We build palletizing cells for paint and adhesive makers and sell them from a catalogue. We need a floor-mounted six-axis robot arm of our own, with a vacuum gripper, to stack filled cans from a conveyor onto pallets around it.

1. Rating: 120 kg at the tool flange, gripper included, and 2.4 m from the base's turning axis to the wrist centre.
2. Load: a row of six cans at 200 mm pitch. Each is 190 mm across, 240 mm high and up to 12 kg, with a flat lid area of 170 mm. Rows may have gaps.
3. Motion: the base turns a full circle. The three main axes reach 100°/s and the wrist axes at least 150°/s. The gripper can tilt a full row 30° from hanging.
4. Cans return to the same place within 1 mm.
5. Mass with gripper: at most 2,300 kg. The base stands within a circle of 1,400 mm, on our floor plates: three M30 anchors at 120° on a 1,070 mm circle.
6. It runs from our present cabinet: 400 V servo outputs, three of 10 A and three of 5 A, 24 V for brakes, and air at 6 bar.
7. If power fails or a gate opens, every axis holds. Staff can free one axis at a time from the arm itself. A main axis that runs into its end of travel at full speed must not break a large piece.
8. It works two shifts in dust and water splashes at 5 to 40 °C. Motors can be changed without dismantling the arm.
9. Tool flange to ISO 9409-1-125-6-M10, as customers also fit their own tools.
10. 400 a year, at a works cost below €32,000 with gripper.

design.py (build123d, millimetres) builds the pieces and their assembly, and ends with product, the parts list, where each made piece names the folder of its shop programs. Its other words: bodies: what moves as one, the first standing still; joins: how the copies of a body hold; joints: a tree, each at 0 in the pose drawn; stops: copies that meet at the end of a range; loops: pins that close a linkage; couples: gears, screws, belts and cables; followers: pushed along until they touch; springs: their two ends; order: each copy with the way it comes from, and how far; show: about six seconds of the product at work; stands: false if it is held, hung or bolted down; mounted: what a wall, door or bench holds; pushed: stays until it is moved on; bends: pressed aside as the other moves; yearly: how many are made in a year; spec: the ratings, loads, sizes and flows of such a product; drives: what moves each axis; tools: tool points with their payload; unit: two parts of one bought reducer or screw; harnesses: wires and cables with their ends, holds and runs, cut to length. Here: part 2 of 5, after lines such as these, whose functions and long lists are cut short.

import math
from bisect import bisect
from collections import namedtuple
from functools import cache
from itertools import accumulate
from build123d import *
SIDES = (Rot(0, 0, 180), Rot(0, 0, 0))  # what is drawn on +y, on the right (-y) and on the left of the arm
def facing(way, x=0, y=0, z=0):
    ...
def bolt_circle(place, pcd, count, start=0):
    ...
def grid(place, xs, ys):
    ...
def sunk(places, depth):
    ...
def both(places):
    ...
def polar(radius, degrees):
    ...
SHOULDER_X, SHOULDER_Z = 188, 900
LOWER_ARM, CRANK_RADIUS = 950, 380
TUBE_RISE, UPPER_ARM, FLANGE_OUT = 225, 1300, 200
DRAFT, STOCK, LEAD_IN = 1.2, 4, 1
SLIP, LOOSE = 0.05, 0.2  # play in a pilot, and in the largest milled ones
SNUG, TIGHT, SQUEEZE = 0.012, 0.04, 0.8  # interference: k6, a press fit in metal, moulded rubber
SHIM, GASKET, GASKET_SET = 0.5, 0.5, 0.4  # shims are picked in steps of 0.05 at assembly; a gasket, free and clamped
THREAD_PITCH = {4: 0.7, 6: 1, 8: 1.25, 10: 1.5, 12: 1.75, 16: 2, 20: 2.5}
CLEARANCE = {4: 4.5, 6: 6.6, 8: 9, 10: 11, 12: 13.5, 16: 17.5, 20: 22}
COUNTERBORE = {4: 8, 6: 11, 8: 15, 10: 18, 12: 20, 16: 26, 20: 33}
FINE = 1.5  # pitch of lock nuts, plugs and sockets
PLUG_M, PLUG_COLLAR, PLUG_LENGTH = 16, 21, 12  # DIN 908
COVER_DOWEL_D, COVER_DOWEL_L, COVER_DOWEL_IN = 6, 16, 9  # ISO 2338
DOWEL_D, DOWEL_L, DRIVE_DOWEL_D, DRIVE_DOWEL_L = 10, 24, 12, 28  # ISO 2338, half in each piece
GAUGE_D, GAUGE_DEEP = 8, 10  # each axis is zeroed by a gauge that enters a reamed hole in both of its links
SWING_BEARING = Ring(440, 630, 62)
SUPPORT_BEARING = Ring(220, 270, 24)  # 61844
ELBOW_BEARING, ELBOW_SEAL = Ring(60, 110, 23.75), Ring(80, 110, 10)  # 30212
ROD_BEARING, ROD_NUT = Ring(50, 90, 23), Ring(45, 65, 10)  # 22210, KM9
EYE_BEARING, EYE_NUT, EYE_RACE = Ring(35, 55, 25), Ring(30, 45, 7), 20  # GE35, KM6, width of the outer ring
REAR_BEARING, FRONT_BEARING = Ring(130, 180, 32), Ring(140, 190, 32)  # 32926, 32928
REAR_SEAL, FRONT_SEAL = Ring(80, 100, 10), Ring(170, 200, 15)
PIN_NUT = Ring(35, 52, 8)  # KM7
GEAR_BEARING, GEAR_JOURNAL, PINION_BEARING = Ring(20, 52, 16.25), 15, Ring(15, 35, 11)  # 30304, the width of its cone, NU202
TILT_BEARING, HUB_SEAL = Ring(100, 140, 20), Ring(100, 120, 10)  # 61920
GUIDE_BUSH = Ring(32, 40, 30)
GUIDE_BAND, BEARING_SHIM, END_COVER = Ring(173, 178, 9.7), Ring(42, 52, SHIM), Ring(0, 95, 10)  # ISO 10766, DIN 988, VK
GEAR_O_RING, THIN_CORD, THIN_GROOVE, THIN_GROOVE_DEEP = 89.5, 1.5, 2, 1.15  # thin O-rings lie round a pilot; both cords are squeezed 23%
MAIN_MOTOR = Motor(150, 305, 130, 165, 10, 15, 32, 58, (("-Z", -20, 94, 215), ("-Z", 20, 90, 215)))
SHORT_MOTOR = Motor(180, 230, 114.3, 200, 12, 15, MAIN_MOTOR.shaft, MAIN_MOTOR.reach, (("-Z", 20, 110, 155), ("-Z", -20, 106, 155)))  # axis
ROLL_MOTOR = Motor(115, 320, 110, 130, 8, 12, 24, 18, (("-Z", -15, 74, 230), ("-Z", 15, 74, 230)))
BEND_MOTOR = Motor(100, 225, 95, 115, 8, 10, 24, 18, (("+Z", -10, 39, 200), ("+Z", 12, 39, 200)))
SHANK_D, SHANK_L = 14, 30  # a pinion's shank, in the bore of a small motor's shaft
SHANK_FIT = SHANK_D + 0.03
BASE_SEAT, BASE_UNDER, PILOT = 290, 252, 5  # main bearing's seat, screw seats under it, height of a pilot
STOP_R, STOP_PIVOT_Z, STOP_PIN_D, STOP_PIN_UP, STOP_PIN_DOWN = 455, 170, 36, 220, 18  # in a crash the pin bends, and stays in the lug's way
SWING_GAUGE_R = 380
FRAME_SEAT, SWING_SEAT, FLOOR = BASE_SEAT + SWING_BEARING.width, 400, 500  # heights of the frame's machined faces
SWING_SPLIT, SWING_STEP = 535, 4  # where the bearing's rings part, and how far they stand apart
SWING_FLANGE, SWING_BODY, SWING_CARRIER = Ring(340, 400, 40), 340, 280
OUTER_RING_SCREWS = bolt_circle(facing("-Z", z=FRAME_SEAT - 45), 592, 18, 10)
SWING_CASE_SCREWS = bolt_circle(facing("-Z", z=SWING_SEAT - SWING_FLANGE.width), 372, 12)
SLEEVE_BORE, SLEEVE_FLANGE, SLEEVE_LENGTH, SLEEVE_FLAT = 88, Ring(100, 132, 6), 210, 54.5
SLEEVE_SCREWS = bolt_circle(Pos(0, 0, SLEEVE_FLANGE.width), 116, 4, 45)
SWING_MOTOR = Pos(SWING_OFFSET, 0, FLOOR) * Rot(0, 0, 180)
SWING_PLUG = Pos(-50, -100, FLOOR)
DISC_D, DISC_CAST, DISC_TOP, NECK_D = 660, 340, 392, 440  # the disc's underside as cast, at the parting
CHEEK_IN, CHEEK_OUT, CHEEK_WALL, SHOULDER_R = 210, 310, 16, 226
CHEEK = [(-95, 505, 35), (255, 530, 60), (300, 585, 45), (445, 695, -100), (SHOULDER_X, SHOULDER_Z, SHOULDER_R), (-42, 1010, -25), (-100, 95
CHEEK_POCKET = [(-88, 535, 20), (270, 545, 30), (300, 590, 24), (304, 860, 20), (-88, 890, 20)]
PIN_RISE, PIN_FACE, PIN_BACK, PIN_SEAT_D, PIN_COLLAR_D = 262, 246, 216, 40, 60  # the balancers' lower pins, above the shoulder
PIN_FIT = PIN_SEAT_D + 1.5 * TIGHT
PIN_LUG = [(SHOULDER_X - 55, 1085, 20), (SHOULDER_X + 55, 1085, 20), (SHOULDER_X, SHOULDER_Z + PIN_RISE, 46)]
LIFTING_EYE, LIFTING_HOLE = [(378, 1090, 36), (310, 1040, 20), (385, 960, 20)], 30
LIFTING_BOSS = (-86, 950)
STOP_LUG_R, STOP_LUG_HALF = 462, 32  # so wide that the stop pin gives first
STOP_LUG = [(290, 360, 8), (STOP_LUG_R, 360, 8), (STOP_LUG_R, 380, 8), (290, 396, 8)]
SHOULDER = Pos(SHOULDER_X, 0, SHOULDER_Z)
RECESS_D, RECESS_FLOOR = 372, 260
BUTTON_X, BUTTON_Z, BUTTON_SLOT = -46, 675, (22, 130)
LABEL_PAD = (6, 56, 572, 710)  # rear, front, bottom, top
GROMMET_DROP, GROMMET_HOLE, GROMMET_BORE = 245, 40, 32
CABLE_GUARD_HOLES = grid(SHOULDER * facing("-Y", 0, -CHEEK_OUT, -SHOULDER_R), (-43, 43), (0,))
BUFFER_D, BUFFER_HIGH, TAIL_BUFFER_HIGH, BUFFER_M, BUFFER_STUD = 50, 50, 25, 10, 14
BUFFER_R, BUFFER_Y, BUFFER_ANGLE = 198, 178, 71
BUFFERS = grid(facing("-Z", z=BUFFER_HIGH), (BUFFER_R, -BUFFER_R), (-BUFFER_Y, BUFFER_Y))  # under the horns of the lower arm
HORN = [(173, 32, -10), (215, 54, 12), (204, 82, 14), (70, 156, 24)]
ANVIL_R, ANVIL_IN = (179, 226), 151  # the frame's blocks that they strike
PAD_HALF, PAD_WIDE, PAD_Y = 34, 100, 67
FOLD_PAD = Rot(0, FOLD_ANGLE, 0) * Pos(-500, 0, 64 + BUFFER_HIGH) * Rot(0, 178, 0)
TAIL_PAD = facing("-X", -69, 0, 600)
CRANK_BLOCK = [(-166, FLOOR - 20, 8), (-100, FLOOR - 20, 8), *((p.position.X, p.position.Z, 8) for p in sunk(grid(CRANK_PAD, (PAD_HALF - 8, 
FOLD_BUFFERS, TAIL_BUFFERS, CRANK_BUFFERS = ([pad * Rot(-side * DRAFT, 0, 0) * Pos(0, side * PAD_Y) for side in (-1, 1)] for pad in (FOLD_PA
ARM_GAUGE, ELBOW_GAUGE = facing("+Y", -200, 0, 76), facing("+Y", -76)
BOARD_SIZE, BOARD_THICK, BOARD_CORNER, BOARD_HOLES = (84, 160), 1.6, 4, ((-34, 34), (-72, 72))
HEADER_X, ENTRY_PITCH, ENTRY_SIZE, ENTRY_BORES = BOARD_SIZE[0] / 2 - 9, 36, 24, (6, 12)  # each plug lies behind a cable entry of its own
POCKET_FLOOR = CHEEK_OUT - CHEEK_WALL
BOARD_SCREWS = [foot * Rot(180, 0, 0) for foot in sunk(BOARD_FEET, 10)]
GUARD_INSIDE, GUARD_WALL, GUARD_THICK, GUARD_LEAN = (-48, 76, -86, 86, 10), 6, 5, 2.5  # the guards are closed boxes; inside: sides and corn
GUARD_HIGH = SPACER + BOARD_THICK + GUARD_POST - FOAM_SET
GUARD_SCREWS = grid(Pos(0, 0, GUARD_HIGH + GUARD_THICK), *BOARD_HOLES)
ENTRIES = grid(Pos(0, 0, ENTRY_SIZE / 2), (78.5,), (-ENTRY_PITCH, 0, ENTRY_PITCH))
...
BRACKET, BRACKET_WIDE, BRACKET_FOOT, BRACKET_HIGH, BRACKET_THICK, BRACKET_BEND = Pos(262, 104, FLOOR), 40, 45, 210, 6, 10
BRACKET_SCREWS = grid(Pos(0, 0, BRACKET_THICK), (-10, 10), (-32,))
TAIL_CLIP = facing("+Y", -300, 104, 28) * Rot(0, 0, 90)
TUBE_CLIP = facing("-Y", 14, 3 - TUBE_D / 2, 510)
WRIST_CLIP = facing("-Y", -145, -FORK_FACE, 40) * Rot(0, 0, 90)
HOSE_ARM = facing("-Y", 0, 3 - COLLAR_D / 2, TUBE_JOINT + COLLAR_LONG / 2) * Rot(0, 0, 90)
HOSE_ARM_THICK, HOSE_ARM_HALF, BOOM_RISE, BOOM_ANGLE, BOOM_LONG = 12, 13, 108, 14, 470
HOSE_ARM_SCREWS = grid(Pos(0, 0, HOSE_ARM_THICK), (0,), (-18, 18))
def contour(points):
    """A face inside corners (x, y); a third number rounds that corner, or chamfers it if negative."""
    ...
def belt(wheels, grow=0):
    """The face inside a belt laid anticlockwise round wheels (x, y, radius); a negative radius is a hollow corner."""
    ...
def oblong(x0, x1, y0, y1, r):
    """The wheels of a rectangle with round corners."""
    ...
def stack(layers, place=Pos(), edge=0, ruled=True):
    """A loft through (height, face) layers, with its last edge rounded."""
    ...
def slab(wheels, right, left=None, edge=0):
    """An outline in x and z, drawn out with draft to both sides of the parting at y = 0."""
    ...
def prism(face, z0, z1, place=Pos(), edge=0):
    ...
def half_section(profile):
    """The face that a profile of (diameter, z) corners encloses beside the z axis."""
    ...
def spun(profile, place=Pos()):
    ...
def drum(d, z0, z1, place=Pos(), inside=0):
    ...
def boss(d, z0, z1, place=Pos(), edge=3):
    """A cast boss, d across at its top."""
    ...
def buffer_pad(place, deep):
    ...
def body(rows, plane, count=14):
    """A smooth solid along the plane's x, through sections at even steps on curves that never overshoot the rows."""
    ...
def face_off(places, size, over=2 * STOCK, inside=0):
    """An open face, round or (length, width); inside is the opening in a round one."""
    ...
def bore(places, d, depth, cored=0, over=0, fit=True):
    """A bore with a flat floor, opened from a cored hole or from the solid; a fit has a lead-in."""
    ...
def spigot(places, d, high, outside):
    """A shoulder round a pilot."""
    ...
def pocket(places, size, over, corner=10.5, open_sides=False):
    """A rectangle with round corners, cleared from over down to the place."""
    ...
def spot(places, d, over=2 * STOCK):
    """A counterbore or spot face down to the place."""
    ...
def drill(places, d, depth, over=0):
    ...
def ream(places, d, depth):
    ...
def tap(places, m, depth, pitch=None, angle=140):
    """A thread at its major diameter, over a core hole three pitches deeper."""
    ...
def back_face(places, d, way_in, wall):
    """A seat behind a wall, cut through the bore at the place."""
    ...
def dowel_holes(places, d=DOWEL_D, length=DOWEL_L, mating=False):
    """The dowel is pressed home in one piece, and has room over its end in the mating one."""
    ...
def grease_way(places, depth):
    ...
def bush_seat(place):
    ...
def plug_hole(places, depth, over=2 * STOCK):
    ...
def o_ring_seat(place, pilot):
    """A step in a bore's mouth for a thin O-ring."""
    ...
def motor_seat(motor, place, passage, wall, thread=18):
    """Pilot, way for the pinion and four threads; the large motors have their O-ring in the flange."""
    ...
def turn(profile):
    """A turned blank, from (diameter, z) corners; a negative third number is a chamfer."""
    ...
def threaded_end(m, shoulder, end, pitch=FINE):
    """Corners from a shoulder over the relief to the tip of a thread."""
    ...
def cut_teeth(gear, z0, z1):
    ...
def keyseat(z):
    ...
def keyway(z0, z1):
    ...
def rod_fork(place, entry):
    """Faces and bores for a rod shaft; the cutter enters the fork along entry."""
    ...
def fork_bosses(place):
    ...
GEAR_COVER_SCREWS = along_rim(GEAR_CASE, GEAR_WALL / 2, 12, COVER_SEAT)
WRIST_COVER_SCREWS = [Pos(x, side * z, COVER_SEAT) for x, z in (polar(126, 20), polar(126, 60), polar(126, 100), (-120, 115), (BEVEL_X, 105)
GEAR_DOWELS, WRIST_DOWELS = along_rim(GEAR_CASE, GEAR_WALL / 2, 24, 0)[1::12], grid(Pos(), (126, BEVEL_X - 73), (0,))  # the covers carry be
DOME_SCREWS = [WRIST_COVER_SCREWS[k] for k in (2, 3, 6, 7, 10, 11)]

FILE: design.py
@cache
def frame_outside():
    with BuildPart() as casting:
        revolve(half_section([(0, BASE_SEAT), (DISC_D, BASE_SEAT), (DISC_D, DISC_TOP, 12), (DISC_D - 50, DISC_TOP + 10, 20), (NECK_D, FLOOR - 6, 30), (0, FLOOR + 1)]), Axis.Z)
        add(slab(oblong(-DISC_D, DISC_D, DISC_CAST, SHOULDER_Z, 20), DISC_D), mode=Mode.INTERSECT)
        add(slab(CHEEK, CHEEK_OUT, edge=16))
        add(slab(PIN_LUG, PIN_FACE + STOCK, edge=5))
        add(slab(LIFTING_EYE, CHEEK_IN + 26, edge=6))
        add(slab(STOP_LUG, STOP_LUG_HALF, edge=4))
        add(slab([(x, z, r + 2) for x, z, r in CRANK_BLOCK], PAD_WIDE + 2, edge=4))
        add(stack([(CHEEK_OUT - 1, belt(oblong(*LABEL_PAD, 5), 1)), (CHEEK_OUT + 2, belt(oblong(*LABEL_PAD, 5)))], facing("-Y")))
        add([boss(44, CHEEK_OUT - 12, CHEEK_OUT + 10, facing(way, LIFTING_BOSS[0], 0, LIFTING_BOSS[1])) for way in ("-Y", "+Y")])
    return casting.part


@cache
def frame_room():
    seat, core = SWING_SEAT - STOCK, SWING_BODY - 2 * STOCK
    with BuildPart() as room:
        add(prism(belt(oblong(-220, 500, FLOOR + 3, 1290, 20)), -CHEEK_IN, CHEEK_IN, facing("-Y"), 10))
        add(prism(belt(CHEEK_POCKET), -POCKET_FLOOR, POCKET_FLOOR, facing("-Y"), 6) - drum(RECESS_D + 2 * CHEEK_WALL, -CHEEK_OUT, CHEEK_OUT, SHOULDER * facing("+Y")))
        add([spun([(0, 0), (CASE_D - 2 * STOCK, 0), (CASE_D - 2 * STOCK, RECESS_FLOOR + STOCK), (RECESS_D, RECESS_FLOOR + STOCK, 4), (RECESS_D, CHEEK_OUT + 2), (0, CHEEK_OUT + 2)], SHOULDER * side * facing("+Y")) for side in SIDES])
        anvil = contour([(*polar(r, angle), 3) for radii, angle in ((ANVIL_R, BUFFER_ANGLE), (ANVIL_R[::-1], 180 - BUFFER_ANGLE)) for r in radii])
        add([slab(CRANK_BLOCK, PAD_WIDE, edge=4), *(prism(anvil, ANVIL_IN, RECESS_FLOOR, SHOULDER * side * facing("+Y"), 2) for side in SIDES)], mode=Mode.SUBTRACT)
        add(spun([(0, 335), (SWING_SPLIT + 10, 335), (SWING_SPLIT + 10, 405, 12), (SWING_BODY + 110, 462, 8), (SWING_BODY + 70, 462, 8), (SWING_BODY + 66, seat), (core, seat), (core, seat + 26), (SWING_BODY + 6, seat + 30), (SWING_BODY + 6, FLOOR - 28, 4), (0, FLOOR - 28)]))
    return room.part


def make_frame():
    with BuildPart() as frame:
        add(frame_outside())
        add(frame_room(), mode=Mode.SUBTRACT)
        seat = facing("-Z", z=SWING_SEAT)
        bore(facing("-Z", z=FRAME_SEAT), SWING_BEARING.outside + LOOSE, 0, cored=SWING_SPLIT, over=FRAME_SEAT - DISC_CAST)
        bore(seat, SWING_FLANGE.outside + 16, 0, cored=SWING_BODY - 10, over=STOCK + 1, fit=False)
        bore(seat, SWING_BODY, 27, cored=SWING_BODY - 10)
        tap(sunk(OUTER_RING_SCREWS, 45), 12, 24)
        tap(sunk(SWING_CASE_SCREWS, SWING_FLANGE.width), 12, 24)
        ream(facing("-Z", SWING_GAUGE_R, 0, FRAME_SEAT), GAUGE_D, 46)
        floor = Pos(0, 0, FLOOR)
        pocket(floor * Pos(124, 0), (404, 250), STOCK)
        spot(FLOOR_POSTS[0], COUNTERBORE[12])
        bore(floor, SLEEVE_FLANGE.bore, 30)
        o_ring_seat(floor, SLEEVE_FLANGE.bore)
        motor_seat(SHORT_MOTOR, SWING_MOTOR, 50, 30)
        tap(FLOOR_POSTS, 6, 9)  # the front one stands in the floor's thin edge
        tap([*(floor * p for p in sunk(SLEEVE_SCREWS, SLEEVE_FLANGE.width)), *(BRACKET * p for p in sunk(BRACKET_SCREWS, BRACKET_THICK))], 6, 14)
        tap(SWING_PLUG, PLUG_M, 32, FINE)
        tap(CRANK_BUFFERS, BUFFER_M, BUFFER_STUD + 4, angle=118)
        recesses = [SHOULDER * side * facing("+Y", y=RECESS_FLOOR) for side in SIDES]
        bore(recesses, RECESS_D - 12, 0, cored=CASE_D - 10, over=STOCK + 1, fit=False)
        bore(recesses, CASE_D, RECESS_FLOOR - CHEEK_IN + 1, cored=CASE_D - 10)
        tap([recess * p for recess in recesses for p in sunk(CASE_SCREWS, FLANGE_SEAT)], 12, 25)
        lugs = sunk(PINS, -PIN_FACE)
        bore(lugs, PIN_COLLAR_D + 2, 0, over=STOCK + 1, fit=False)
        bore(lugs, PIN_SEAT_D, PIN_FACE - CHEEK_IN + 1)
        back_face(lugs, PIN_NUT.outside + 2, PIN_SEAT_D, PIN_FACE - PIN_BACK)
        drill(SHOULDER * ARM_GAUGE * Pos(0, 0, CHEEK_OUT), GAUGE_D + 2, CHEEK_OUT - CHEEK_IN - 2 * GAUGE_DEEP)
        ream(SHOULDER * ARM_GAUGE * Pos(0, 0, CHEEK_IN + 2 * GAUGE_DEEP), GAUGE_D, 2 * GAUGE_DEEP + 1)
        tap(CABLE_GUARD_HOLES, 8, CHEEK_WALL + 3)
        drill([SHOULDER * side * facing("+Y", 0, CHEEK_OUT, -GROMMET_DROP) for side in SIDES], GROMMET_HOLE, CHEEK_WALL + 2, 1)
        for way, side in (("-Y", -1), ("+Y", 1)):
            drill(facing(way, LIFTING_EYE[0][0], side * (CHEEK_IN + 26), LIFTING_EYE[0][1]), LIFTING_HOLE, 28, 1)
            tap(facing(way, LIFTING_BOSS[0], side * (CHEEK_OUT + 10), LIFTING_BOSS[1]), 20, 32)
        spot(BOARD_SCREWS, COUNTERBORE[4])
        drill(BOARD_SCREWS, CLEARANCE[4], 12)
        pocket(facing("-Y", BUTTON_X, 1 - POCKET_FLOOR, BUTTON_Z), BUTTON_SLOT, CHEEK_WALL + 2)
    return frame.part


def motor_flange_outside():
    return spun([(0, -STOCK), (CASE_FLANGE_D, -STOCK), (CASE_FLANGE_D - 2, FLANGE_RIM, 3), (FLANGE_BOSS_D + 8, FLANGE_RIM + 6, 6), (FLANGE_BOSS_D, FLANGE_HIGH + STOCK), (0, FLANGE_HIGH + STOCK)])


def motor_flange_room():
    return spun([(0, FLANGE_SEAT), (CASE_D - 80, FLANGE_SEAT, 6), (CASE_D - 50, CASE_SPIGOT - 2, 6), (CASE_D - 10, CASE_SPIGOT - 2, 3), (CASE_D - 8, -2 * STOCK), (0, -2 * STOCK)])


def make_motor_flange():
    with BuildPart() as flange:
        add(motor_flange_outside())
        add(motor_flange_room(), mode=Mode.SUBTRACT)
        face_off(facing("-Z"), CASE_FLANGE_D + 4, inside=CASE_D - 12)
        bore(facing("-Z"), CASE_D, CASE_SPIGOT + 1, cored=CASE_D - 66)
        face_off(Pos(0, 0, FLANGE_HIGH), FLANGE_BOSS_D + 8)
        motor_seat(MAIN_MOTOR, Pos(0, 0, FLANGE_HIGH), 50, FLANGE_HIGH - CASE_SPIGOT)
        spot(CASE_SCREWS, COUNTERBORE[12], 10)
        drill(CASE_SCREWS, CLEARANCE[12], FLANGE_SEAT + 1)
        plug_hole(FLANGE_PLUGS, 19)
    return flange.part


ARM_PLANE = Plane((0, 0, 0), x_dir=(0, 0, 1), z_dir=(0, 1, 0))


@cache
def lower_arm_outside():
    with BuildPart() as casting:
        add(body(ARM_ROWS, ARM_PLANE))
        add(slab([(0, 0, HUB_R), *HORN, *((-x, z, r) for x, z, r in HORN[::-1])], LEG_OUT + STOCK, edge=5))
        add([buffer_pad(FOLD_PAD, 60), buffer_pad(TAIL_PAD, 30)])
        add(slab([(0, LOWER_ARM, LUG_R), (0, LOWER_ARM - 70, 40)], LUG_OUT + STOCK, edge=8))
        add([boss(WINDOW_COVER_D + 6, -40, STOCK, window) for window in ARM_WINDOWS])
    return casting.part


@cache
def lower_arm_room():
    with BuildPart() as room:
        add(body(ARM_ROOM, ARM_PLANE))
        add(prism(belt(oblong(-260, 260, -220, CROTCH, 30)), -LEG_IN, LEG_IN, facing("-Y"), 14))
        add(prism(belt([(-200, 120, 20), (40, 120, 20), (-54, CRANK_GAP_TOP - 20, 20), (-200, CRANK_GAP_TOP - 20, 20)]), -CRANK_GAP, CRANK_GAP, facing("-Y"), 8))
        add(prism(belt(oblong(-150, 160, LOWER_ARM - 100, LOWER_ARM + 150, 20)), -LUG_IN, LUG_IN, facing("-Y"), 6))
        add(drum(SUPPORT_BEARING.outside - 18, 100, LEG_OUT + STOCK + 2, facing("-Y")))
        add([drum(WINDOW_D, -70, STOCK + 2, window) for window in ARM_WINDOWS])
    return room.part


def make_lower_arm():
    with BuildPart() as arm:
        add(lower_arm_outside())
        add(lower_arm_room(), mode=Mode.SUBTRACT)
        right, left = both([facing("+Y", y=LEG_OUT)])
        face_off([right, left], (470, 390))
        bore(right, SUPPORT_BEARING.outside + TIGHT / 2, LEG_OUT - SUPPORT_AT + SUPPORT_FLOAT, cored=SUPPORT_BEARING.outside - 20)
        bore(left, CARRIER_D, PILOT)
        tap(sunk(CARRIER_SCREWS, CARRIER_SEAT - CARRIER_IN), 16, 34)
        lugs = both([facing("+Y", 0, LUG_OUT, LOWER_ARM)])
        face_off(lugs, (2 * LUG_R + 10, 230))
        bore(lugs, END_COVER.outside, LUG_OUT - LUG_IN + 1)
        bore(lugs, ELBOW_BEARING.seat, LUG_OUT - ELBOW_SHOULDER, cored=END_COVER.outside)
        grease_way(ELBOW_NIPPLES, LUG_R - END_COVER.outside / 2)
        ream([ARM_GAUGE * Pos(0, 0, LEG_OUT), Pos(0, LUG_OUT, LOWER_ARM) * ELBOW_GAUGE], GAUGE_D, GAUGE_DEEP)
        face_off(ARM_WINDOWS, WINDOW_COVER_D + 12)
        tap([window * p for window in ARM_WINDOWS for p in sunk(WINDOW_SCREWS, WINDOW_THICK)], 6, 12)
        pocket(both([facing("+Y", side * (BUFFER_R + 6), LEG_IN - 2, BUFFER_HIGH - 11) for side in (-1, 1)]), (84, 22), LEG_OUT - LEG_IN + 2)
        tap(BUFFERS + FOLD_BUFFERS, BUFFER_M, BUFFER_STUD + 4, angle=118)
        tap(TAIL_BUFFERS, BUFFER_M, BUFFER_STUD + 10, angle=118)
    return arm.part


@cache
def crank_outside():
    with BuildPart() as casting:
        add(slab(CRANK_SIDE, FORK_OUT + STOCK, edge=6))
        add(spun([(0, FORK_IN + 6), (CRANK_HUB_D, FORK_IN + 6, 5), (CRANK_HUB_D - 4, FORK_OUT + STOCK + 1, 3), (0, FORK_OUT + STOCK + 1)], facing("-Y")))
    return casting.part


@cache
def crank_room():
    with BuildPart() as room:
        add(prism(belt([(-60, -110, 20), (-120, 100, 20), (-700, 92, 20), (-582, 10, -20), (-440, -110, 20)]), -FORK_IN - STOCK, FORK_IN + STOCK, facing("-Y"), 6))
        add([*fork_bosses(Pos(-CRANK_RADIUS, 0)), drum(CRANK_BORE + 70, -FORK_OUT, FORK_OUT, facing("-Y"))], mode=Mode.SUBTRACT)
        add(drum(CRANK_BORE, -FORK_OUT - 8, FORK_OUT + 8, facing("-Y")))
    return room.part


def make_crank():
    with BuildPart() as crank:
        add(crank_outside())
        add(crank_room(), mode=Mode.SUBTRACT)
        hub = facing("-Y", y=-FORK_OUT)
        bore(hub, CRANK_HUB_D + 4, 0, cored=CRANK_BORE - 4, over=STOCK + 2, fit=False)
        bore(hub, CARRIER_PILOT, CRANK_SPIGOT + 1, cored=CRANK_BORE - 4)
        tap([CRANK_LIFTING_HOLE, *(CRANK_HUB * p for p in sunk(CRANK_SCREWS, CRANK_GRIP))], 12, 26)
        dowel_holes([CRANK_HUB * CRANK_DOWEL])
        tap([SIDES[0] * p for p in sunk(CARRIER_SCREWS, CARRIER_SEAT - FORK_OUT)], 16, 33)
        rod_fork(Pos(-CRANK_RADIUS, 0), facing("+Z"))
        pocket([WEIGHT_SEAT * facing(side, -30, 0, -11) for side in ("-Y", "+Y")], (280, 22), FORK_OUT + STOCK)
        tap(sunk(WEIGHT_SCREWS, WEIGHT_GRIP), 20, 34)
        dowel_holes(WEIGHT_DOWELS, DRIVE_DOWEL_D, DRIVE_DOWEL_L, mating=True)
    return crank.part


@cache
def counterweight_outside():
    with BuildPart() as casting:
        add(slab(WEIGHT_SIDE, WEIGHT_HALF - 1, edge=5))
        add(prism(contour(WEIGHT_PLAN), -300, 200), mode=Mode.INTERSECT)
    return casting.part


@cache
def counterweight_room():
    """The scoop that passes over the frame's neck."""
    return prism(belt([(-670, -230, 20), (-520, -240, 20), (-520, -125, 20), (-670, -195, 20)]), -200, 200, facing("-Y"), 12)


def make_counterweight():
    with BuildPart() as weight:
        add(counterweight_outside())
        add(counterweight_room(), mode=Mode.SUBTRACT)
        pocket(WEIGHT_SEAT * Pos(-170, 0), (400, 2 * FORK_OUT + 16), 14)
        spot(WEIGHT_SCREWS, COUNTERBORE[20], 55)
        drill(WEIGHT_SCREWS, CLEARANCE[20], WEIGHT_GRIP + 1)
        dowel_holes(WEIGHT_DOWELS, DRIVE_DOWEL_D, DRIVE_DOWEL_L)
    return weight.part


@cache
def rod_outside():
    blend = 200
    x, z = ROD_DEEP / 2 + blend, math.sqrt((ROD_EYE_R - 3 + blend) ** 2 - (ROD_DEEP / 2 + blend) ** 2) + 2
    with BuildPart() as casting:
        add(slab([(0, 0, ROD_EYE_R - 3), (x, z, -blend), (x, LOWER_ARM - z, -blend), (0, LOWER_ARM, ROD_EYE_R - 3), (-x, LOWER_ARM - z, -blend), (-x, z, -blend)], ROD_HALF, edge=12))
        half = ROD_EYE_HALF + STOCK
        add([spun([(0, -half), (2 * ROD_EYE_R - 2, -half), (2 * ROD_EYE_R, 0), (2 * ROD_EYE_R - 2, half), (0, half)], facing("+Y", z=at)) for at in (0, LOWER_ARM)])
    return casting.part


def rod_room():
    return Compound([drum(ROD_BEARING.outside - 2 * STOCK, -FORK_IN, FORK_IN, facing("+Y", z=at)) for at in (0, LOWER_ARM)])


def make_parallel_rod():
    with BuildPart() as rod:
        add(rod_outside())
        add(rod_room(), mode=Mode.SUBTRACT)
        eyes = [facing("+Y", 0, ROD_EYE_HALF, at) for at in (0, LOWER_ARM)]
        face_off(both(eyes), 2 * ROD_EYE_R + 4)
        bore(eyes, ROD_BEARING.seat, 2 * ROD_EYE_HALF + 0.5, cored=ROD_BEARING.outside - 10)
        grease_way(ROD_NIPPLES, ROD_EYE_R - ROD_BEARING.outside / 2 + 1)
    return rod.part


@cache
def housing_outside():
    along = Pos(0, 0, TUBE_RISE) * FORWARD
    with BuildPart() as casting:
        add(spun([(0, -CASE_FLOOR), (BARREL_D, -CASE_FLOOR), (BARREL_D, 84, 20), (BARREL_D - 14, NOSE_X + 10), (0, NOSE_X + 10)], along) & slab(oblong(-400, NOSE_X + STOCK - 0.1, 0, 450, 20), 300))
        add(body(SKIRT_ROWS, Plane.XZ))
        add(prism(belt(GEAR_CASE), CASE_FRONT - 10, CASE_JOINT + 10, REARWARD) & slab(oblong(1 - CASE_JOINT - 2 * STOCK, 6 - CASE_FRONT, 0, 450, 20), 300))
        add(slab(EAR, EAR_OUT + STOCK, edge=12))
        add(slab(TAIL, FORK_OUT + STOCK, edge=6))
        add(slab(oblong(-215, 50, TUBE_RISE + 44, TUBE_RISE + 68, 9), 122, edge=5))  # rail for the user's equipment
        add([slab(oblong(-74, 16, z - 9, z + 9, 8), EAR_OUT - 8, edge=3) for z in EAR_RIBS])
        add(slab(oblong(*CASE_PAD, 14), EAR_OUT - 8, 20, edge=6))
    return casting.part


@cache
def housing_room():
    along, gap = Pos(0, 0, TUBE_RISE) * FORWARD, FORK_IN + STOCK
    rear, front = REAR_BEARING.outside - 12, FRONT_BEARING.outside - 12
    with BuildPart() as room:
        add(prism(belt(oblong(-218, 200, -EAR_IN, EAR_IN, 16)), -150, 165, edge=6) - drum(BARREL_D - 14, -300, 300, along) - spun([(0, -300), (BARREL_D - 2, -300), (BARREL_D - 2, 80), (BARREL_D - 16, NOSE_X + 10), (0, NOSE_X + 10)], along))
        add(prism(contour([(-480, -gap), (-305, -gap, 20), (-200, 10 - EAR_IN), (-150, 10 - EAR_IN), (-150, 200), (-272, 200), (-272, 70, 10), (-305, gap, 20), (-480, gap)]), -140, 72))
        add(fork_bosses(Pos(-CRANK_RADIUS, 0)), mode=Mode.SUBTRACT)
        add(spun([(0, -300), (rear, -300), (rear, -215), (BARREL_D - 32, -195, 10), (BARREL_D - 32, 35, 10), (front, 52), (front, NOSE_X + 12), (0, NOSE_X + 12)], along))
        add(prism(belt(GEAR_CASE, -GEAR_WALL), CASE_FLOOR, CASE_JOINT + 14, REARWARD, 3))
    return room.part


def make_upper_arm_housing():
    with BuildPart() as housing:
        add(housing_outside())
        add(housing_room(), mode=Mode.SUBTRACT)
        ears = both([facing("+Y", y=EAR_OUT)])
        face_off([ear * Pos(0, -20) for ear in ears], (220, 270))
        bore(ears, STUB_FLANGE.bore, EAR_OUT - EAR_IN + 1)
        ream(ELBOW_GAUGE * Pos(0, 0, EAR_OUT), GAUGE_D, EAR_OUT - EAR_IN + 1)
        ream(facing("+Y", NOSE_X - 26, BARREL_D / 2, TUBE_RISE), GAUGE_D, GAUGE_DEEP + 2)
        tap([side * facing("+Y") * p for side in SIDES for p in sunk(STUB_SCREWS, STUB_FLANGE.width)], 10, 21)
        joint, floor = REARWARD * Pos(0, 0, CASE_JOINT), REARWARD * Pos(0, 0, CASE_FLOOR)
        pocket(joint * Pos(4, 64), (312, 450), 2 * STOCK)
        bore(floor, REAR_BEARING.seat, CASE_FLOOR - REAR_SHOULDER, cored=REAR_BEARING.outside - 14)
        bush = REARWARD * ROLL_BUSH * Pos(0, 0, IDLER_FRONT)
        bore(bush, BUSH_FLANGE_D + 2, 0, over=2, fit=False)
        bush_seat(bush)
        tap([joint * p for p in sunk(GEAR_COVER_SCREWS, COVER_SEAT)], 6, 14)
        ream([joint * p for p in GEAR_DOWELS], COVER_DOWEL_D, COVER_DOWEL_IN)
        rod_fork(Pos(-CRANK_RADIUS, 0), facing("-Z"))
        nose = facing("+X", NOSE_X, 0, TUBE_RISE)
        face_off(nose, BARREL_D, inside=170)
        bore(nose, FRONT_SEAL.outside, FRONT_SEAL.width + 1, cored=FRONT_BEARING.outside - 14)
        bore(nose * Pos(0, 0, -FRONT_SEAL.width - 1), FRONT_BEARING.seat, NOSE_X - FRONT_SEAL.width - 1 - FRONT_SHOULDER, cored=FRONT_BEARING.outside - 14)
        pocket(ROLL_MOTOR_SEAT, (ROLL_MOTOR.side + 3, ROLL_MOTOR.side + 3), 10)
        motor_seat(ROLL_MOTOR, ROLL_MOTOR_SEAT, 34, CASE_FLOOR - ROLL_MOTOR_FACE + 2, 15)
        pocket(TAIL_CLIP * Pos(-12, 0), (56, 76), 24)
        tap(TAIL_CLIP, 6, 12)
        plug_hole(DRAIN_PLUG, 15, 16)
        drill(DRAIN_PLUG, 11, 70)
    return housing.part


@cache
def gear_cover_outside():
    return stack([(-STOCK, belt(GEAR_CASE)), (COVER_SEAT + 2, belt(GEAR_CASE, -1)), (GEAR_COVER_HIGH + STOCK, belt(GEAR_CASE, -16))])


def make_gear_cover():
    with BuildPart() as cover:
        add(gear_cover_outside())
        face_off([facing("-Z", 0, 64), Pos(0, 64, GEAR_COVER_HIGH)], (304, 432))
        bush_seat(ROLL_BUSH * facing("-Z"))
        bore(PINION_SEAT, PINION_PLATE.bore, PINION_BEARING.width + 2, fit=False)
        bore(PINION_SEAT, PINION_BEARING.outside, PINION_BEARING.width, cored=PINION_PLATE.bore)
        tap([PINION_SEAT * p for p in sunk(PINION_PLATE_SCREWS, PINION_PLATE.width)], 4, 10)
        ream([p * facing("-Z") for p in GEAR_DOWELS], COVER_DOWEL_D, COVER_DOWEL_L / 2)
        top = Pos(0, 0, GEAR_COVER_HIGH)
        bore(top, REAR_SEAL.bore + 6, GEAR_COVER_HIGH + 0.5, fit=False)
        bore(top, REAR_SEAL.outside, REAR_SEAL.width + 1, cored=REAR_SEAL.bore + 6)
        spot(GEAR_COVER_SCREWS, COUNTERBORE[6], 18)
        drill(GEAR_COVER_SCREWS, CLEARANCE[6], COVER_SEAT + 1)
        tap([top * p for p in sunk(HOOD_SCREWS, COVER_SEAT)], 6, 14)
        tap(FILLER_PLUG, PLUG_M, 21, FINE)
    return cover.part


def hood_shape(inset):
    """The inner shape lies lower and further in by the wall."""
    return stack([(z - inset, belt(oblong(x0 + inset, x1 - inset / 2, y0 + inset, y1 - inset, HOOD_CORNER - inset))) for z, x0, x1, y0, y1 in HOOD_SECTIONS], edge=HOOD_EDGE - inset)


@cache
def cable_hood_outside():
    with BuildPart() as casting:
        add(hood_shape(0))
        add([boss(28, -COVER_SEAT - STOCK, 2, p) for p in HOOD_SCREWS])
    return casting.part


@cache
def cable_hood_room():
    with BuildPart() as room:
        add(hood_shape(HOOD_WALL))
        add(stack([(-STOCK - 2, belt(oblong(-175, -105, 55, 160, 14))), (75, belt(oblong(-170, -110, 62, 155, 14)))], edge=10))  # way in for the harness
    return room.part


def make_cable_hood():
    with BuildPart() as hood:
        add(cable_hood_outside())
        add(cable_hood_room(), mode=Mode.SUBTRACT)
        spot(HOOD_SCREWS, COUNTERBORE[6])
        drill(HOOD_SCREWS, CLEARANCE[6], COVER_SEAT + 1)
        face_off(facing("-Z", -29, 15), (256, 296))
    return hood.part


@cache
def arm_tube_outside():
    start, end, collar = TUBE_JOINT - STOCK, TUBE_END + STOCK, TUBE_JOINT + COLLAR_LONG
    with BuildPart() as casting:
        revolve(half_section([(0, start), (COLLAR_D, start), (COLLAR_D, collar, 4), (TUBE_D, collar + 10, 8), (TUBE_D, BELL_AT - 14, 20), (BELL_D - 14, BELL_AT + 6, 12), (BELL_D, end - 34, 40), (BELL_D, end), (0, end)]), Axis.Z)
        add([boss(WINDOW_COVER_D + 4, -40, STOCK, window) for window in TUBE_WINDOWS])
        add(slab(oblong(-BELL_D, BELL_D, start + 0.1, end - 0.1, 20), BELL_D), mode=Mode.INTERSECT)
    return casting.part


@cache
def arm_tube_room():
    flange = TUBE_JOINT + JOINT_FLANGE + 3
    return spun([(0, TUBE_JOINT - 10), (SHAFT_BORE, TUBE_JOINT - 10), (SHAFT_BORE, flange), (TUBE_BORE, flange, 3), (TUBE_BORE, TUBE_END + 10), (0, TUBE_END + 10)])

def make_arm_tube():
    with BuildPart() as tube:
        add(arm_tube_outside())
        add(arm_tube_room(), mode=Mode.SUBTRACT)
        rear, front = facing("-Z", z=TUBE_JOINT), Pos(0, 0, TUBE_END)
        face_off([rear, front], BELL_D + 4)
        bore(rear, JOINT_PILOT, PILOT + 1, cored=SHAFT_BORE)
        bore(front, WRIST_PILOT, PILOT + 1, cored=TUBE_BORE)
        add(drum(JOINT_SEAT_D, TUBE_JOINT + JOINT_FLANGE, TUBE_JOINT + JOINT_FLANGE + STOCK), mode=Mode.SUBTRACT)
        drill([p * Rot(180, 0, 0) for p in sunk(JOINT_SCREWS, JOINT_FLANGE - PILOT - 1)], CLEARANCE[12], JOINT_FLANGE - PILOT)
        drill([p * Rot(180, 0, 0) for p in sunk(WRIST_SCREWS, WRIST_GRIP)], CLEARANCE[12], 30)
        pocket([Rot(0, 0, angle) * facing("+X", SCREW_POCKET_FLOOR, 0, TUBE_END - WRIST_GRIP - SCREW_POCKET[0] / 2) for angle in WRIST_ANGLES], SCREW_POCKET, 22, 4.5)
        dowel_holes([JOINT_DOWEL], mating=True)
        dowel_holes([WRIST_DOWEL])
        tap(BELL_HOLES, 8, 15)
        face_off(TUBE_WINDOWS, WINDOW_COVER_D + 10)
        bore(TUBE_WINDOWS, WINDOW_D, 24, fit=False)
        tap([window * p for window in TUBE_WINDOWS for p in sunk(WINDOW_SCREWS, WINDOW_THICK)], 6, 12)
        pocket([HOSE_ARM, TUBE_CLIP * Pos(-14, 0)], (60, 60), STOCK)
        tap(TUBE_CLIP, 6, 15)
        tap([HOSE_ARM * p for p in sunk(HOSE_ARM_SCREWS, HOSE_ARM_THICK)], 8, 15)
        pocket(HOSE_OUTLET, (80, 32), 2 * STOCK)
        tap([TOOL_SOCKET, TOOL_AIR], PLUG_M, 15, FINE)
    return tube.part


@cache
def wrist_housing_outside():
    back = WRIST_BACK - PILOT - STOCK
    with BuildPart() as casting:
        add(slab([(x, z, r + 3) for x, z, r in WRIST_SIDE], FORK_FACE + STOCK, GEAR_FACE + STOCK))
        add(spun([(0, back), (BELL_D, back), (BELL_D + 4, BEVEL_X - 10), (0, BEVEL_X - 10)], FORWARD) & slab(oblong(back + 0.1, 0, -BELL_D, BELL_D, 20), BELL_D))
    return casting.part


@cache
def wrist_housing_room():
    across, chamber = facing("+Y"), belt(WRIST_SIDE[1:], -WRIST_WALL)
    with BuildPart() as room:
        add(prism(contour([(x, z, 12) for x, z in TILT_ROOM]), -FORK_GAP, FORK_GAP, across, 3))
        add(prism(belt(WRIST_SIDE, 0.5 - WRIST_WALL), FORK_FACE, GEAR_FACE + 10, across))
        add(prism(chamber, BEVEL_FLOOR, FORK_FACE + 10, across, 4))
        add(prism(chamber, -FORK_FACE - 14, CAP_FACE - 3, across, 4))
        add(drum(HUB_SEAL.outside - 10, -FORK_FACE - 10, FORK_FACE + 10, across))
    return room.part


def make_wrist_housing():
    with BuildPart() as housing:
        add(wrist_housing_outside())
        add(wrist_housing_room(), mode=Mode.SUBTRACT)
        right, left = facing("-Y", y=-FORK_FACE), facing("+Y", y=GEAR_FACE)
        face_off([right * Pos(-91, 0), left * Pos(-91, 0)], (464, 280))
        forks = both([facing("+Y", y=FORK_FACE)])
        bore(forks, TILT_BEARING.seat, TILT_BEARING.width, cored=HUB_SEAL.outside - 12)
        bore(sunk(forks, TILT_BEARING.width), HUB_SEAL.outside, FORK_FACE - FORK_GAP - TILT_BEARING.width + 1, cored=HUB_SEAL.outside - 12)
        bush = facing("+Y", y=FORK_FACE - 1) * BEND_BUSH
        bore(bush, BUSH_FLANGE_D + 2, 0, over=2, fit=False)
        bush_seat(bush)
        ream(right * Pos(TILT_GAUGE_R, 0), GAUGE_D, FORK_FACE - FORK_GAP + 1)
        bore(BEVEL_CAP, CAP_D + 2, 0, over=STOCK, fit=False)
        bore(BEVEL_CAP, GEAR_BEARING.outside, BEVEL_FLOOR - CAP_FACE + 1)
        o_ring_seat(BEVEL_CAP, GEAR_BEARING.outside)
        ream([left * p for p in WRIST_DOWELS], COVER_DOWEL_D, COVER_DOWEL_IN)
        tap([BEVEL_CAP * p for p in sunk(CAP_SCREWS, CAP_THICK)], 6, 13)
        tap([*(right * p for p in sunk(DOME_SCREWS, COVER_SEAT)), *(left * p for p in sunk(WRIST_COVER_SCREWS, COVER_SEAT)), WRIST_CLIP], 6, 14)
        face_off(BEND_MOTOR_AT, BELL_D + 6)
        spigot(facing("-X", WRIST_BACK), WRIST_PILOT - 3 * SLIP, PILOT, BELL_D + 8)
        motor_seat(BEND_MOTOR, BEND_MOTOR_AT, 38, 27)
        drill(CABLE_WAY, CABLE_WAY_D, 28)
        tap([Pos(-UPPER_ARM, 0) * FORWARD * p for p in sunk(WRIST_SCREWS, WRIST_GRIP)], 12, 24)
        dowel_holes([Pos(-UPPER_ARM, 0) * FORWARD * WRIST_DOWEL], mating=True)
    return housing.part


@cache
def wrist_cover_outside():
    return stack([(-STOCK, belt(WRIST_SIDE)), (COVER_SEAT + 3, belt(WRIST_SIDE, -1)), (WRIST_COVER_HIGH, belt(WRIST_SIDE, -16))])


def make_wrist_gear_cover():
    with BuildPart() as cover:
        add(wrist_cover_outside())
        spot(WRIST_COVER_SCREWS, COUNTERBORE[6], 16)
        drill(WRIST_COVER_SCREWS, CLEARANCE[6], COVER_SEAT + 1)
        plug_hole(WRIST_PLUGS, 18)
        face_off(facing("-Z", -91), (464, 280))
        bush_seat(BEND_BUSH * facing("-Z"))
        bore(facing("-Z", BEVEL_X), GEAR_BEARING.outside, GEAR_BEARING.width)
        ream([p * facing("-Z") for p in WRIST_DOWELS], COVER_DOWEL_D, COVER_DOWEL_L / 2)
    return cover.part


def dome_layer(inset, drawn_in):
    return belt([WRIST_SIDE[0], *((x + drawn_in, z, r) for x, z, r in WRIST_SIDE[1:])], -inset)


def wrist_dome_outside():
    return stack([(z, dome_layer(inset, drawn_in)) for z, inset, drawn_in in DOME], edge=DOME_EDGE)


def wrist_dome_room():
    return stack([(z, dome_layer(inset, drawn_in)) for z, inset, drawn_in in DOME_ROOM], edge=DOME_EDGE - 6)


def make_wrist_cable_cover():
    with BuildPart() as cover:
        add(wrist_dome_outside())
        add(wrist_dome_room(), mode=Mode.SUBTRACT)
        spot(DOME_SCREWS, COUNTERBORE[6], 26)
        drill(DOME_SCREWS, CLEARANCE[6], COVER_SEAT + 1)
        face_off(facing("-Z", -91), (464, 280))
    return cover.part


@cache
def tilt_housing_outside():
    nose = TILT_NOSE + 50
    with BuildPart() as casting:
        add(slab([(TILT_DEEP - 40, nose - 40, 40), (40 - TILT_DEEP, nose - 40, 40), (45 - TILT_DEEP, -62, 45), (0, 70 - TILT_BACK, 70), (TILT_DEEP - 45, -62, 45)], TILT_HALF + STOCK, edge=32))
        add(slab(oblong(-nose, nose, -nose, TILT_NOSE + STOCK, 20), nose), mode=Mode.INTERSECT)
    return casting.part


@cache
def tilt_housing_room():
    return spun([(0, -102), (84, -102, 8), (TURN_BODY_D + 4, -66, 10), (TURN_BODY_D + 4, 108), (TURN_BODY_D - 8, 116), (TURN_BODY_D - 8, TILT_NOSE + 10), (0, TILT_NOSE + 10)])


def make_tilt_housing():
    with BuildPart() as housing:
        add(tilt_housing_outside())
        add(tilt_housing_room(), mode=Mode.SUBTRACT)
        sides = both([facing("+Y", y=TILT_HALF)])
        face_off([side * Pos(0, -12) for side in sides], (170, 280))
        bore(sides, TILT_BEARING.bore, TILT_HALF - TILT_PILOT)
        bore(sides[0], TRUNNION_BORE, 28, fit=False)
        tap([side * facing("+Y") * p for side in SIDES for p in TRUNNION_SCREWS], 8, 26)
        dowel_holes([facing("+Y") * p for p in TILT_DOWELS], DRIVE_DOWEL_D, DRIVE_DOWEL_L)
        ream([facing("-Y", 0, -TILT_HALF, TILT_GAUGE_R), facing("-X", -TILT_DEEP, 0, TILT_NOSE - 12)], GAUGE_D, GAUGE_DEEP)
        nose = Pos(0, 0, TILT_NOSE)
        face_off(nose, (180, 196))
        bore(nose, TURN_BODY_D, 32, cored=TURN_BODY_D - 10)
        tap(sunk(TURN_CASE_SCREWS, TURN_FLANGE.width), 6, 16)
    return housing.part


def guard_outline(grow):
    return belt(oblong(*GUARD_INSIDE), grow)


def board_guard_outside():
    return stack([(-STOCK, guard_outline(GUARD_WALL)), (GUARD_HIGH + GUARD_THICK, guard_outline(GUARD_WALL - GUARD_LEAN))], edge=8)


def board_guard_room():
    with BuildPart() as room:
        add(stack([(-STOCK - 1, guard_outline(0)), (GUARD_HIGH - 1.5, guard_outline(-GUARD_LEAN))], edge=3))
        add(boss(20, -BATTERY_BOSS, 0, BATTERY_SEAT, 2), mode=Mode.SUBTRACT)
    return room.part


def make_board_guard():
    with BuildPart() as guard:
        add(board_guard_outside())
        add(board_guard_room(), mode=Mode.SUBTRACT)
        face_off(facing("-Z", 14), (144, 192))
        spot(grid(facing("-Z", z=GUARD_HIGH), *BOARD_HOLES), COUNTERBORE[6], 3)
        pocket([entry * facing("-Z", z=ENTRY_SIZE / 2) for entry in ENTRIES], (ENTRY_SIZE, ENTRY_SIZE), ENTRY_SIZE, 6.5)
        drill(GUARD_SCREWS, CLEARANCE[4], GUARD_THICK + 1)
        tap(BATTERY_HOLE, 6, GUARD_THICK + BATTERY_BOSS + 3)
    return guard.part


@cache
def balancer_head_outside():
    foot = BALANCER_SEAM - 12
    return spun([(0, -52), (100, -56, 14), (BALANCER_BORE - 36, foot, 4), (BALANCER_BORE - 4, foot, 3), (BALANCER_BORE - 1, BALANCER_SEAM), *BALANCER_HEAD[1:]])


def make_balancer_head():
    with BuildPart() as head:
        add(balancer_head_outside())
        bore(both([facing("+Y", y=EYE_RACE / 2 + 6)]), HEAD_BORE, 0, over=70, fit=False)
        bore(facing("+Y", y=EYE_RACE / 2 + 6), EYE_BEARING.outside - 6, EYE_RACE + 13, fit=False)
        bore(facing("+Y", y=EYE_RACE / 2 + 6), EYE_BEARING.seat, EYE_RACE + 6, cored=EYE_BEARING.outside - 6, over=1)
    return head.part


# ---- Turned pieces


def make_stop_pin():
    with BuildPart() as pin:
        turn([(0, -STOP_PIN_DOWN), (STOP_PIN_D, -STOP_PIN_DOWN, -5), (STOP_PIN_D, STOP_PIN_UP, -3), (0, STOP_PIN_UP)])
        drill(facing("+X", STOP_PIN_D / 2), 16.5, STOP_PIN_D + 1)
    return pin.part


def make_cable_sleeve():
    with BuildPart() as sleeve:
        d = SLEEVE_FLANGE.bore - SLIP
        turn([(SLEEVE_BORE, -SLEEVE_LENGTH, -2), (d, -SLEEVE_LENGTH, -2), (d, 0), (SLEEVE_FLANGE.outside, 0), (SLEEVE_FLANGE.outside, SLEEVE_FLANGE.width, -1), (SLEEVE_BORE, SLEEVE_FLANGE.width, -4)])
        drill(SLEEVE_SCREWS, CLEARANCE[6], SLEEVE_FLANGE.width + 1)
        pocket(Pos(SLEEVE_FLAT + 11, 0, -1), (22, 100), SLEEVE_FLANGE.width + 1)
    return sleeve.part


def make_crank_shaft():
    """Carries the lower arm's right leg, and passes the reducer's torque on to the crank."""
    pilot, collar = CARRIER_PILOT - SLIP, SUPPORT_AT + SUPPORT_BEARING.width
    with BuildPart() as shaft:
        turn([(110, FORK_OUT - CRANK_SPIGOT, -1), (pilot, FORK_OUT - CRANK_SPIGOT, -1), (pilot, FORK_OUT), (SUPPORT_BEARING.bore - 6, FORK_OUT, -1), (SUPPORT_BEARING.bore - 6, SUPPORT_AT - 8), (SUPPORT_BEARING.journal, SUPPORT_AT), (SUPPORT_BEARING.journal, collar),
              (SUPPORT_BEARING.bore + 12, collar), (SUPPORT_BEARING.bore + 12, CARRIER_IN, -1), (pilot, CARRIER_IN), (pilot, CARRIER_IN + PILOT, -1), (110, CARRIER_IN + PILOT, -1)])
        drill([facing("+Y").inverse() * p for p in sunk(CARRIER_SCREWS, CARRIER_SEAT - CARRIER_IN)], CLEARANCE[16], CARRIER_IN - FORK_OUT + 0.5)
        spot(CRANK_SCREWS, COUNTERBORE[12], CARRIER_IN - FORK_OUT - CRANK_GRIP + 1)
        drill(CRANK_SCREWS, CLEARANCE[12], CRANK_GRIP + 0.5)
        dowel_holes([CRANK_DOWEL], mating=True)
    return shaft.part


EYE_SEAT = BALANCER_Y - EYE_BEARING.width / 2
EYE_THREAD = (EYE_NUT.bore, EYE_SEAT + EYE_BEARING.width - 3.5, EYE_SEAT + EYE_BEARING.width + EYE_NUT.width + 2.5)
EYE_JOURNAL = [(40, EYE_SEAT - 5), (40, EYE_SEAT), (EYE_BEARING.journal, EYE_SEAT), (EYE_BEARING.journal, EYE_THREAD[1], -1), *threaded_end(*EYE_THREAD), (0, EYE_THREAD[2])]
ROD_THREAD = (ROD_NUT.bore, FORK_OUT - 5, FORK_OUT + ROD_NUT.width + 3)
PIN_THREAD = (PIN_NUT.bore, PIN_BACK + 3.5, PIN_BACK - PIN_NUT.width - 2)
TILT_JOURNAL = [(TILT_SPIGOT_D, TILT_PILOT, -1), (TILT_SPIGOT_D, TILT_SPIGOT_END), (TILT_BEARING.journal, TILT_SPIGOT_END + 0.4)]


def make_elbow_shaft():
    shoulder, d = ELBOW_SHOULDER + ELBOW_BEARING.width, STUB_FLANGE.bore - SLIP
    with BuildPart() as shaft:
        turn([(0, ELBOW_SHOULDER), (ELBOW_BEARING.journal, ELBOW_SHOULDER, -1.5), (ELBOW_BEARING.journal, shoulder), (d, shoulder, -2), (d, EAR_OUT + SHIM), (STUB_FLANGE.outside, EAR_OUT + SHIM), (STUB_FLANGE.outside, EAR_OUT + STUB_FLANGE.width, -1),
              (56, EAR_OUT + STUB_FLANGE.width, -5), (56, EYE_SEAT - 5, -2), *EYE_JOURNAL])
        drill(STUB_SCREWS, CLEARANCE[10], STUB_FLANGE.width + 1)
    return shaft.part


def make_balancer_pin():
    with BuildPart() as pin:
        turn([(0, PIN_THREAD[2]), *threaded_end(*PIN_THREAD)[::-1], (PIN_FIT, PIN_THREAD[1], -1), (PIN_FIT, PIN_FACE), (PIN_COLLAR_D, PIN_FACE), (PIN_COLLAR_D, EYE_SEAT - 5, -1), *EYE_JOURNAL])
    return pin.part


def make_rod_shaft():
    big, small, shoulder = ROD_SHAFT_D - SLIP, ROD_BEARING.journal, -ROD_BEARING.width / 2
    with BuildPart() as shaft:
        turn([(0, -FORK_OUT), (big, -FORK_OUT, -2), (big, shoulder, -1), (small, shoulder), (small, ROD_THREAD[1], -1), *threaded_end(*ROD_THREAD), (0, ROD_THREAD[2])])
        tap(facing("-Z", z=-FORK_OUT), 16, 24)  # for the puller
    return shaft.part


def make_thrust_washer():
    with BuildPart() as washer:
        turn([(ROD_BEARING.bore + 0.2, ROD_BEARING.width / 2, -1), (ROD_SHAFT_D - SLIP, ROD_BEARING.width / 2, -1), (ROD_SHAFT_D - SLIP, FORK_IN, -0.5), (ROD_BEARING.bore + 0.2, FORK_IN, -0.5)])
    return washer.part


def make_rod_seal():
    start, end, d = ROD_BEARING.width / 2, FORK_IN - 0.3, ROD_BEARING.outside + 2 * TIGHT
    with BuildPart() as seal:
        turn([(80, start), (d, start, -1), (d, end, -1), (ROD_SHAFT_D + 0.3, end, -1), (ROD_SHAFT_D + 0.3, start + 3), (80, start + 3)])
    return seal.part


def make_balancer_tube():
    groove = [(END_SEAT, CIRCLIP_Z + CIRCLIP.width + 0.15), (CIRCLIP.outside, CIRCLIP_Z + CIRCLIP.width + 0.15), (CIRCLIP.outside, CIRCLIP_Z), (END_SEAT, CIRCLIP_Z)]
    with BuildPart() as tube:
        turn([(END_SEAT, BALANCER_END, -1.5), (BALANCER_D, BALANCER_END, -1), (BALANCER_D, BALANCER_SEAM, -2.5), (BALANCER_BORE, BALANCER_SEAM), (BALANCER_BORE, SPRING_Z), (END_SEAT, SPRING_Z), *groove])
    return tube.part


def make_balancer_end():
    foot, d = SPRING_Z - PLATE_THICK, END_SEAT - 2 * SLIP
    with BuildPart() as end:
        turn([(GUIDE_BUSH.outside, foot, -1), (d, foot, -0.5), (d, SPRING_Z, -1), (SPRING_SPIGOT_D, SPRING_Z), (SPRING_SPIGOT_D, foot + GUIDE_BUSH.width, -2), (GUIDE_BUSH.outside, foot + GUIDE_BUSH.width, -1)])
    return end.part


PISTON_Z, EYE_TOP = SPRING_Z + SPRING_FITTED - 10, round(EYE_HIGH - BALANCER_LONG, 1)
BAND_Z = SPRING_Z + SPRING_FITTED + 5
PISTON_THREADS = [(STUD_M, EYE_TOP, EYE_TOP - EYE_STUD), (STUD_M, PISTON_Z, PISTON_Z + 30, THREAD_PITCH[STUD_M])]


def make_piston():
    seat, d = SPRING_Z + SPRING_FITTED, BALANCER_BORE - 1
    groove = [(d, BAND_Z), (GUIDE_BAND.bore, BAND_Z), (GUIDE_BAND.bore, BAND_Z + GUIDE_BAND.width), (d, BAND_Z + GUIDE_BAND.width)]
    with BuildPart() as piston:
        turn([(0, PISTON_Z), (SPRING_SPIGOT_D, PISTON_Z, -2), (SPRING_SPIGOT_D, seat), (d, seat, -1), *groove, (d, seat + PLATE_THICK, -1), (0, seat + PLATE_THICK)])
        tap(facing("-Z", z=PISTON_Z), STUD_M, 45)
        drill(bolt_circle(facing("-Z", z=PISTON_Z), 80, 4), 12, 31)  # the air passes from one side to the other
    return piston.part


def make_piston_rod():
    low, high = PISTON_THREADS
    with BuildPart() as rod:
        turn([(0, low[2]), *threaded_end(*low)[::-1], (PISTON_ROD_D, low[1], -1.5), (PISTON_ROD_D, high[1], -1), *threaded_end(*high), (0, high[2])])
    return rod.part


EYE_OUTLINE = [(0, 0, EYE_R), (EYE_NECK / 2 - 4, EYE_HIGH - 4, 4), (4 - EYE_NECK / 2, EYE_HIGH - 4, 4)]


def make_balancer_eye():
    with BuildPart() as eye:
        extrude(belt(EYE_OUTLINE), EYE_THICK / 2, both=True)
        bore(Pos(0, 0, EYE_THICK / 2), EYE_BEARING.outside - 6, EYE_THICK + 0.5, fit=False)
        bore(Pos(0, 0, EYE_THICK / 2), EYE_BEARING.seat, (EYE_THICK + EYE_RACE) / 2, cored=EYE_BEARING.outside - 6)  # the shoulder keeps the eye on its bearing
        tap(facing("+Y", y=EYE_HIGH), STUD_M, EYE_STUD + 2 * FINE, FINE)
    return eye.part


def make_tube_shaft():
    start, shoulder, end = SHIM - ROLL_GEAR_AT, FRONT_SHOULDER + FRONT_BEARING.width, TUBE_JOINT + PILOT + 1
    waist = (REAR_BEARING.bore + FRONT_BEARING.bore) / 2 - 1
    with BuildPart() as shaft:
        turn([(SHAFT_PILOT, start, -1), (REAR_BEARING.journal, start, -1), (REAR_BEARING.journal, 6 - REAR_SHOULDER), (waist, 12 - REAR_SHOULDER), (waist, FRONT_SHOULDER - 8), (FRONT_BEARING.journal, FRONT_SHOULDER), (FRONT_BEARING.journal, shoulder),
              (FRONT_SEAL.bore, shoulder, -3), (FRONT_SEAL.bore, TUBE_JOINT - 0.5, -1), (JOINT_PILOT - SLIP, TUBE_JOINT - 0.5), (JOINT_PILOT - SLIP, end, -1), (SHAFT_BORE, end, -2), (SHAFT_BORE, start + 8), (SHAFT_PILOT, start + 8)])
        tap([Rot(0, 180, 0) * p for p in sunk(ROLL_GEAR_SCREWS, 19 + SHIM)], 10, 20)
        tap(sunk(JOINT_SCREWS, JOINT_FLANGE - PILOT - 1), 12, 27)
        dowel_holes([JOINT_DOWEL])
        ream(facing("+Y", 0, FRONT_SEAL.bore / 2, NOSE_X + 14), GAUGE_D, GAUGE_DEEP)
    return shaft.part


def make_roll_gear():
    front, back, end, pilot = ROLL_GEAR_AT, ROLL_GEAR_AT + ROLL_GEAR_WIDE, CASE_JOINT + GEAR_COVER_HIGH + 3, SHAFT_PILOT - 3 * SLIP
    root, (near, far) = SHAFT_PILOT - 2 * THIN_GROOVE_DEEP, (GEAR_O_RING_AT + side * THIN_GROOVE / 2 for side in (-1, 1))
    with BuildPart() as gear:
        turn([(ROLL_GEAR_BORE, front - 8, -3), (pilot, front - 8, -0.5), (pilot, near), (root, near), (root, far), (pilot, far),
              (pilot, front), (tip(ROLL_GEAR), front), (tip(ROLL_GEAR), back), (REAR_SEAL.bore, back), (REAR_SEAL.bore, end, -2), (ROLL_GEAR_BORE, end, -4)])
        spot(ROLL_GEAR_SCREWS, COUNTERBORE[10], 15)
        drill(ROLL_GEAR_SCREWS, CLEARANCE[10], 20)
        cut_teeth(ROLL_GEAR, front, back)
    return gear.part


def layshaft(pinion, first, teeth, second, key):
    """A pinion cut on its shaft, between two journals, with a keyed seat for the wheel."""
    journal, wide, seat = GEAR_BEARING.journal, GEAR_JOURNAL, WHEEL_FIT
    with BuildPart() as shaft:
        turn([(0, first - wide), (journal, first - wide, -1), (journal, first), (WHEEL_SEAT_D, first), (WHEEL_SEAT_D, teeth[0]), (tip(pinion), teeth[0]), (tip(pinion), teeth[1]), (seat, teeth[1]), (seat, second, -0.5), (journal, second), (journal, second + wide, -1), (0, second + wide)])
        keyseat(key)
        cut_teeth(pinion, *teeth)
    return shaft.part


IDLER_KEY, LAYSHAFT_KEY, BEVEL_KEY = IDLER_TEETH[1] + 14, TILT_TEETH[1] + 11, (BEVEL_HUB + BEVEL_BACK) / 2


def make_roll_layshaft():
    return layshaft(FINAL_PINION, IDLER_FRONT, IDLER_TEETH, IDLER_REAR, IDLER_KEY)


def make_bend_layshaft():
    return layshaft(TILT_PINION, FORK_FACE - 1, (TILT_TEETH[0] - 1, TILT_TEETH[1] + 1), OUTER_JOURNAL, LAYSHAFT_KEY)


def keyed_wheel(gear, teeth, hub):
    with BuildPart() as wheel:
        turn([(WHEEL_SEAT_D, hub[0], -1), (44, hub[0]), (44, teeth[0]), (tip(gear), teeth[0]), (tip(gear), teeth[1]), (44, teeth[1]), (44, hub[1], -0.5), (WHEEL_SEAT_D, hub[1], -0.5)])
        keyway(*hub)
        cut_teeth(gear, *teeth)
    return wheel.part


def make_roll_wheel():
    return keyed_wheel(ROLL_WHEEL, IDLER_WHEEL, (IDLER_TEETH[1], IDLER_TEETH[1] + 26))


def make_bend_wheel():
    return keyed_wheel(BEND_WHEEL, BEND_TEETH, (TILT_TEETH[1] + 1, OUTER_JOURNAL - 1))


def make_roll_pinion():
    shoulder, teeth, end = ROLL_MOTOR_FACE + ROLL_MOTOR.reach, (IDLER_WHEEL[0] - 2, IDLER_WHEEL[1] + 2), PINION_JOURNAL + PINION_BEARING.width
    with BuildPart() as pinion:
        turn([(0, shoulder - SHANK_L), (SHANK_FIT, shoulder - SHANK_L, -1), (SHANK_FIT, shoulder), (21, shoulder), (21, teeth[0]), (tip(ROLL_PINION), teeth[0]), (tip(ROLL_PINION), teeth[1]),
              (18, teeth[1]), (18, PINION_JOURNAL), (PINION_BEARING.journal, PINION_JOURNAL), (PINION_BEARING.journal, end, -1), (0, end)])
        cut_teeth(ROLL_PINION, *teeth)
    return pinion.part


def make_eccentric_bush():
    top = Pos(0, 0, BUSH_FLANGE)
    with BuildPart() as bush:
        turn([(BUSH_LIP, -BUSH_DEEP), (BUSH_D - SNUG, -BUSH_DEEP, -1), (BUSH_D - SNUG, 0), (BUSH_FLANGE_D, 0), (BUSH_FLANGE_D, BUSH_FLANGE, -0.5), (BUSH_LIP, BUSH_FLANGE)])
        bore(top * Pos(ECCENTRIC, 0), GEAR_BEARING.outside, BUSH_FLANGE + GEAR_BEARING.width, cored=BUSH_LIP)
        drill([top * hole for hole in INDEX_HOLES], INDEX_D + 0.1, BUSH_FLANGE + 1)
    return bush.part


INNER_JOURNAL = CAP_FACE + STOCK + GEAR_BEARING.width - GEAR_JOURNAL
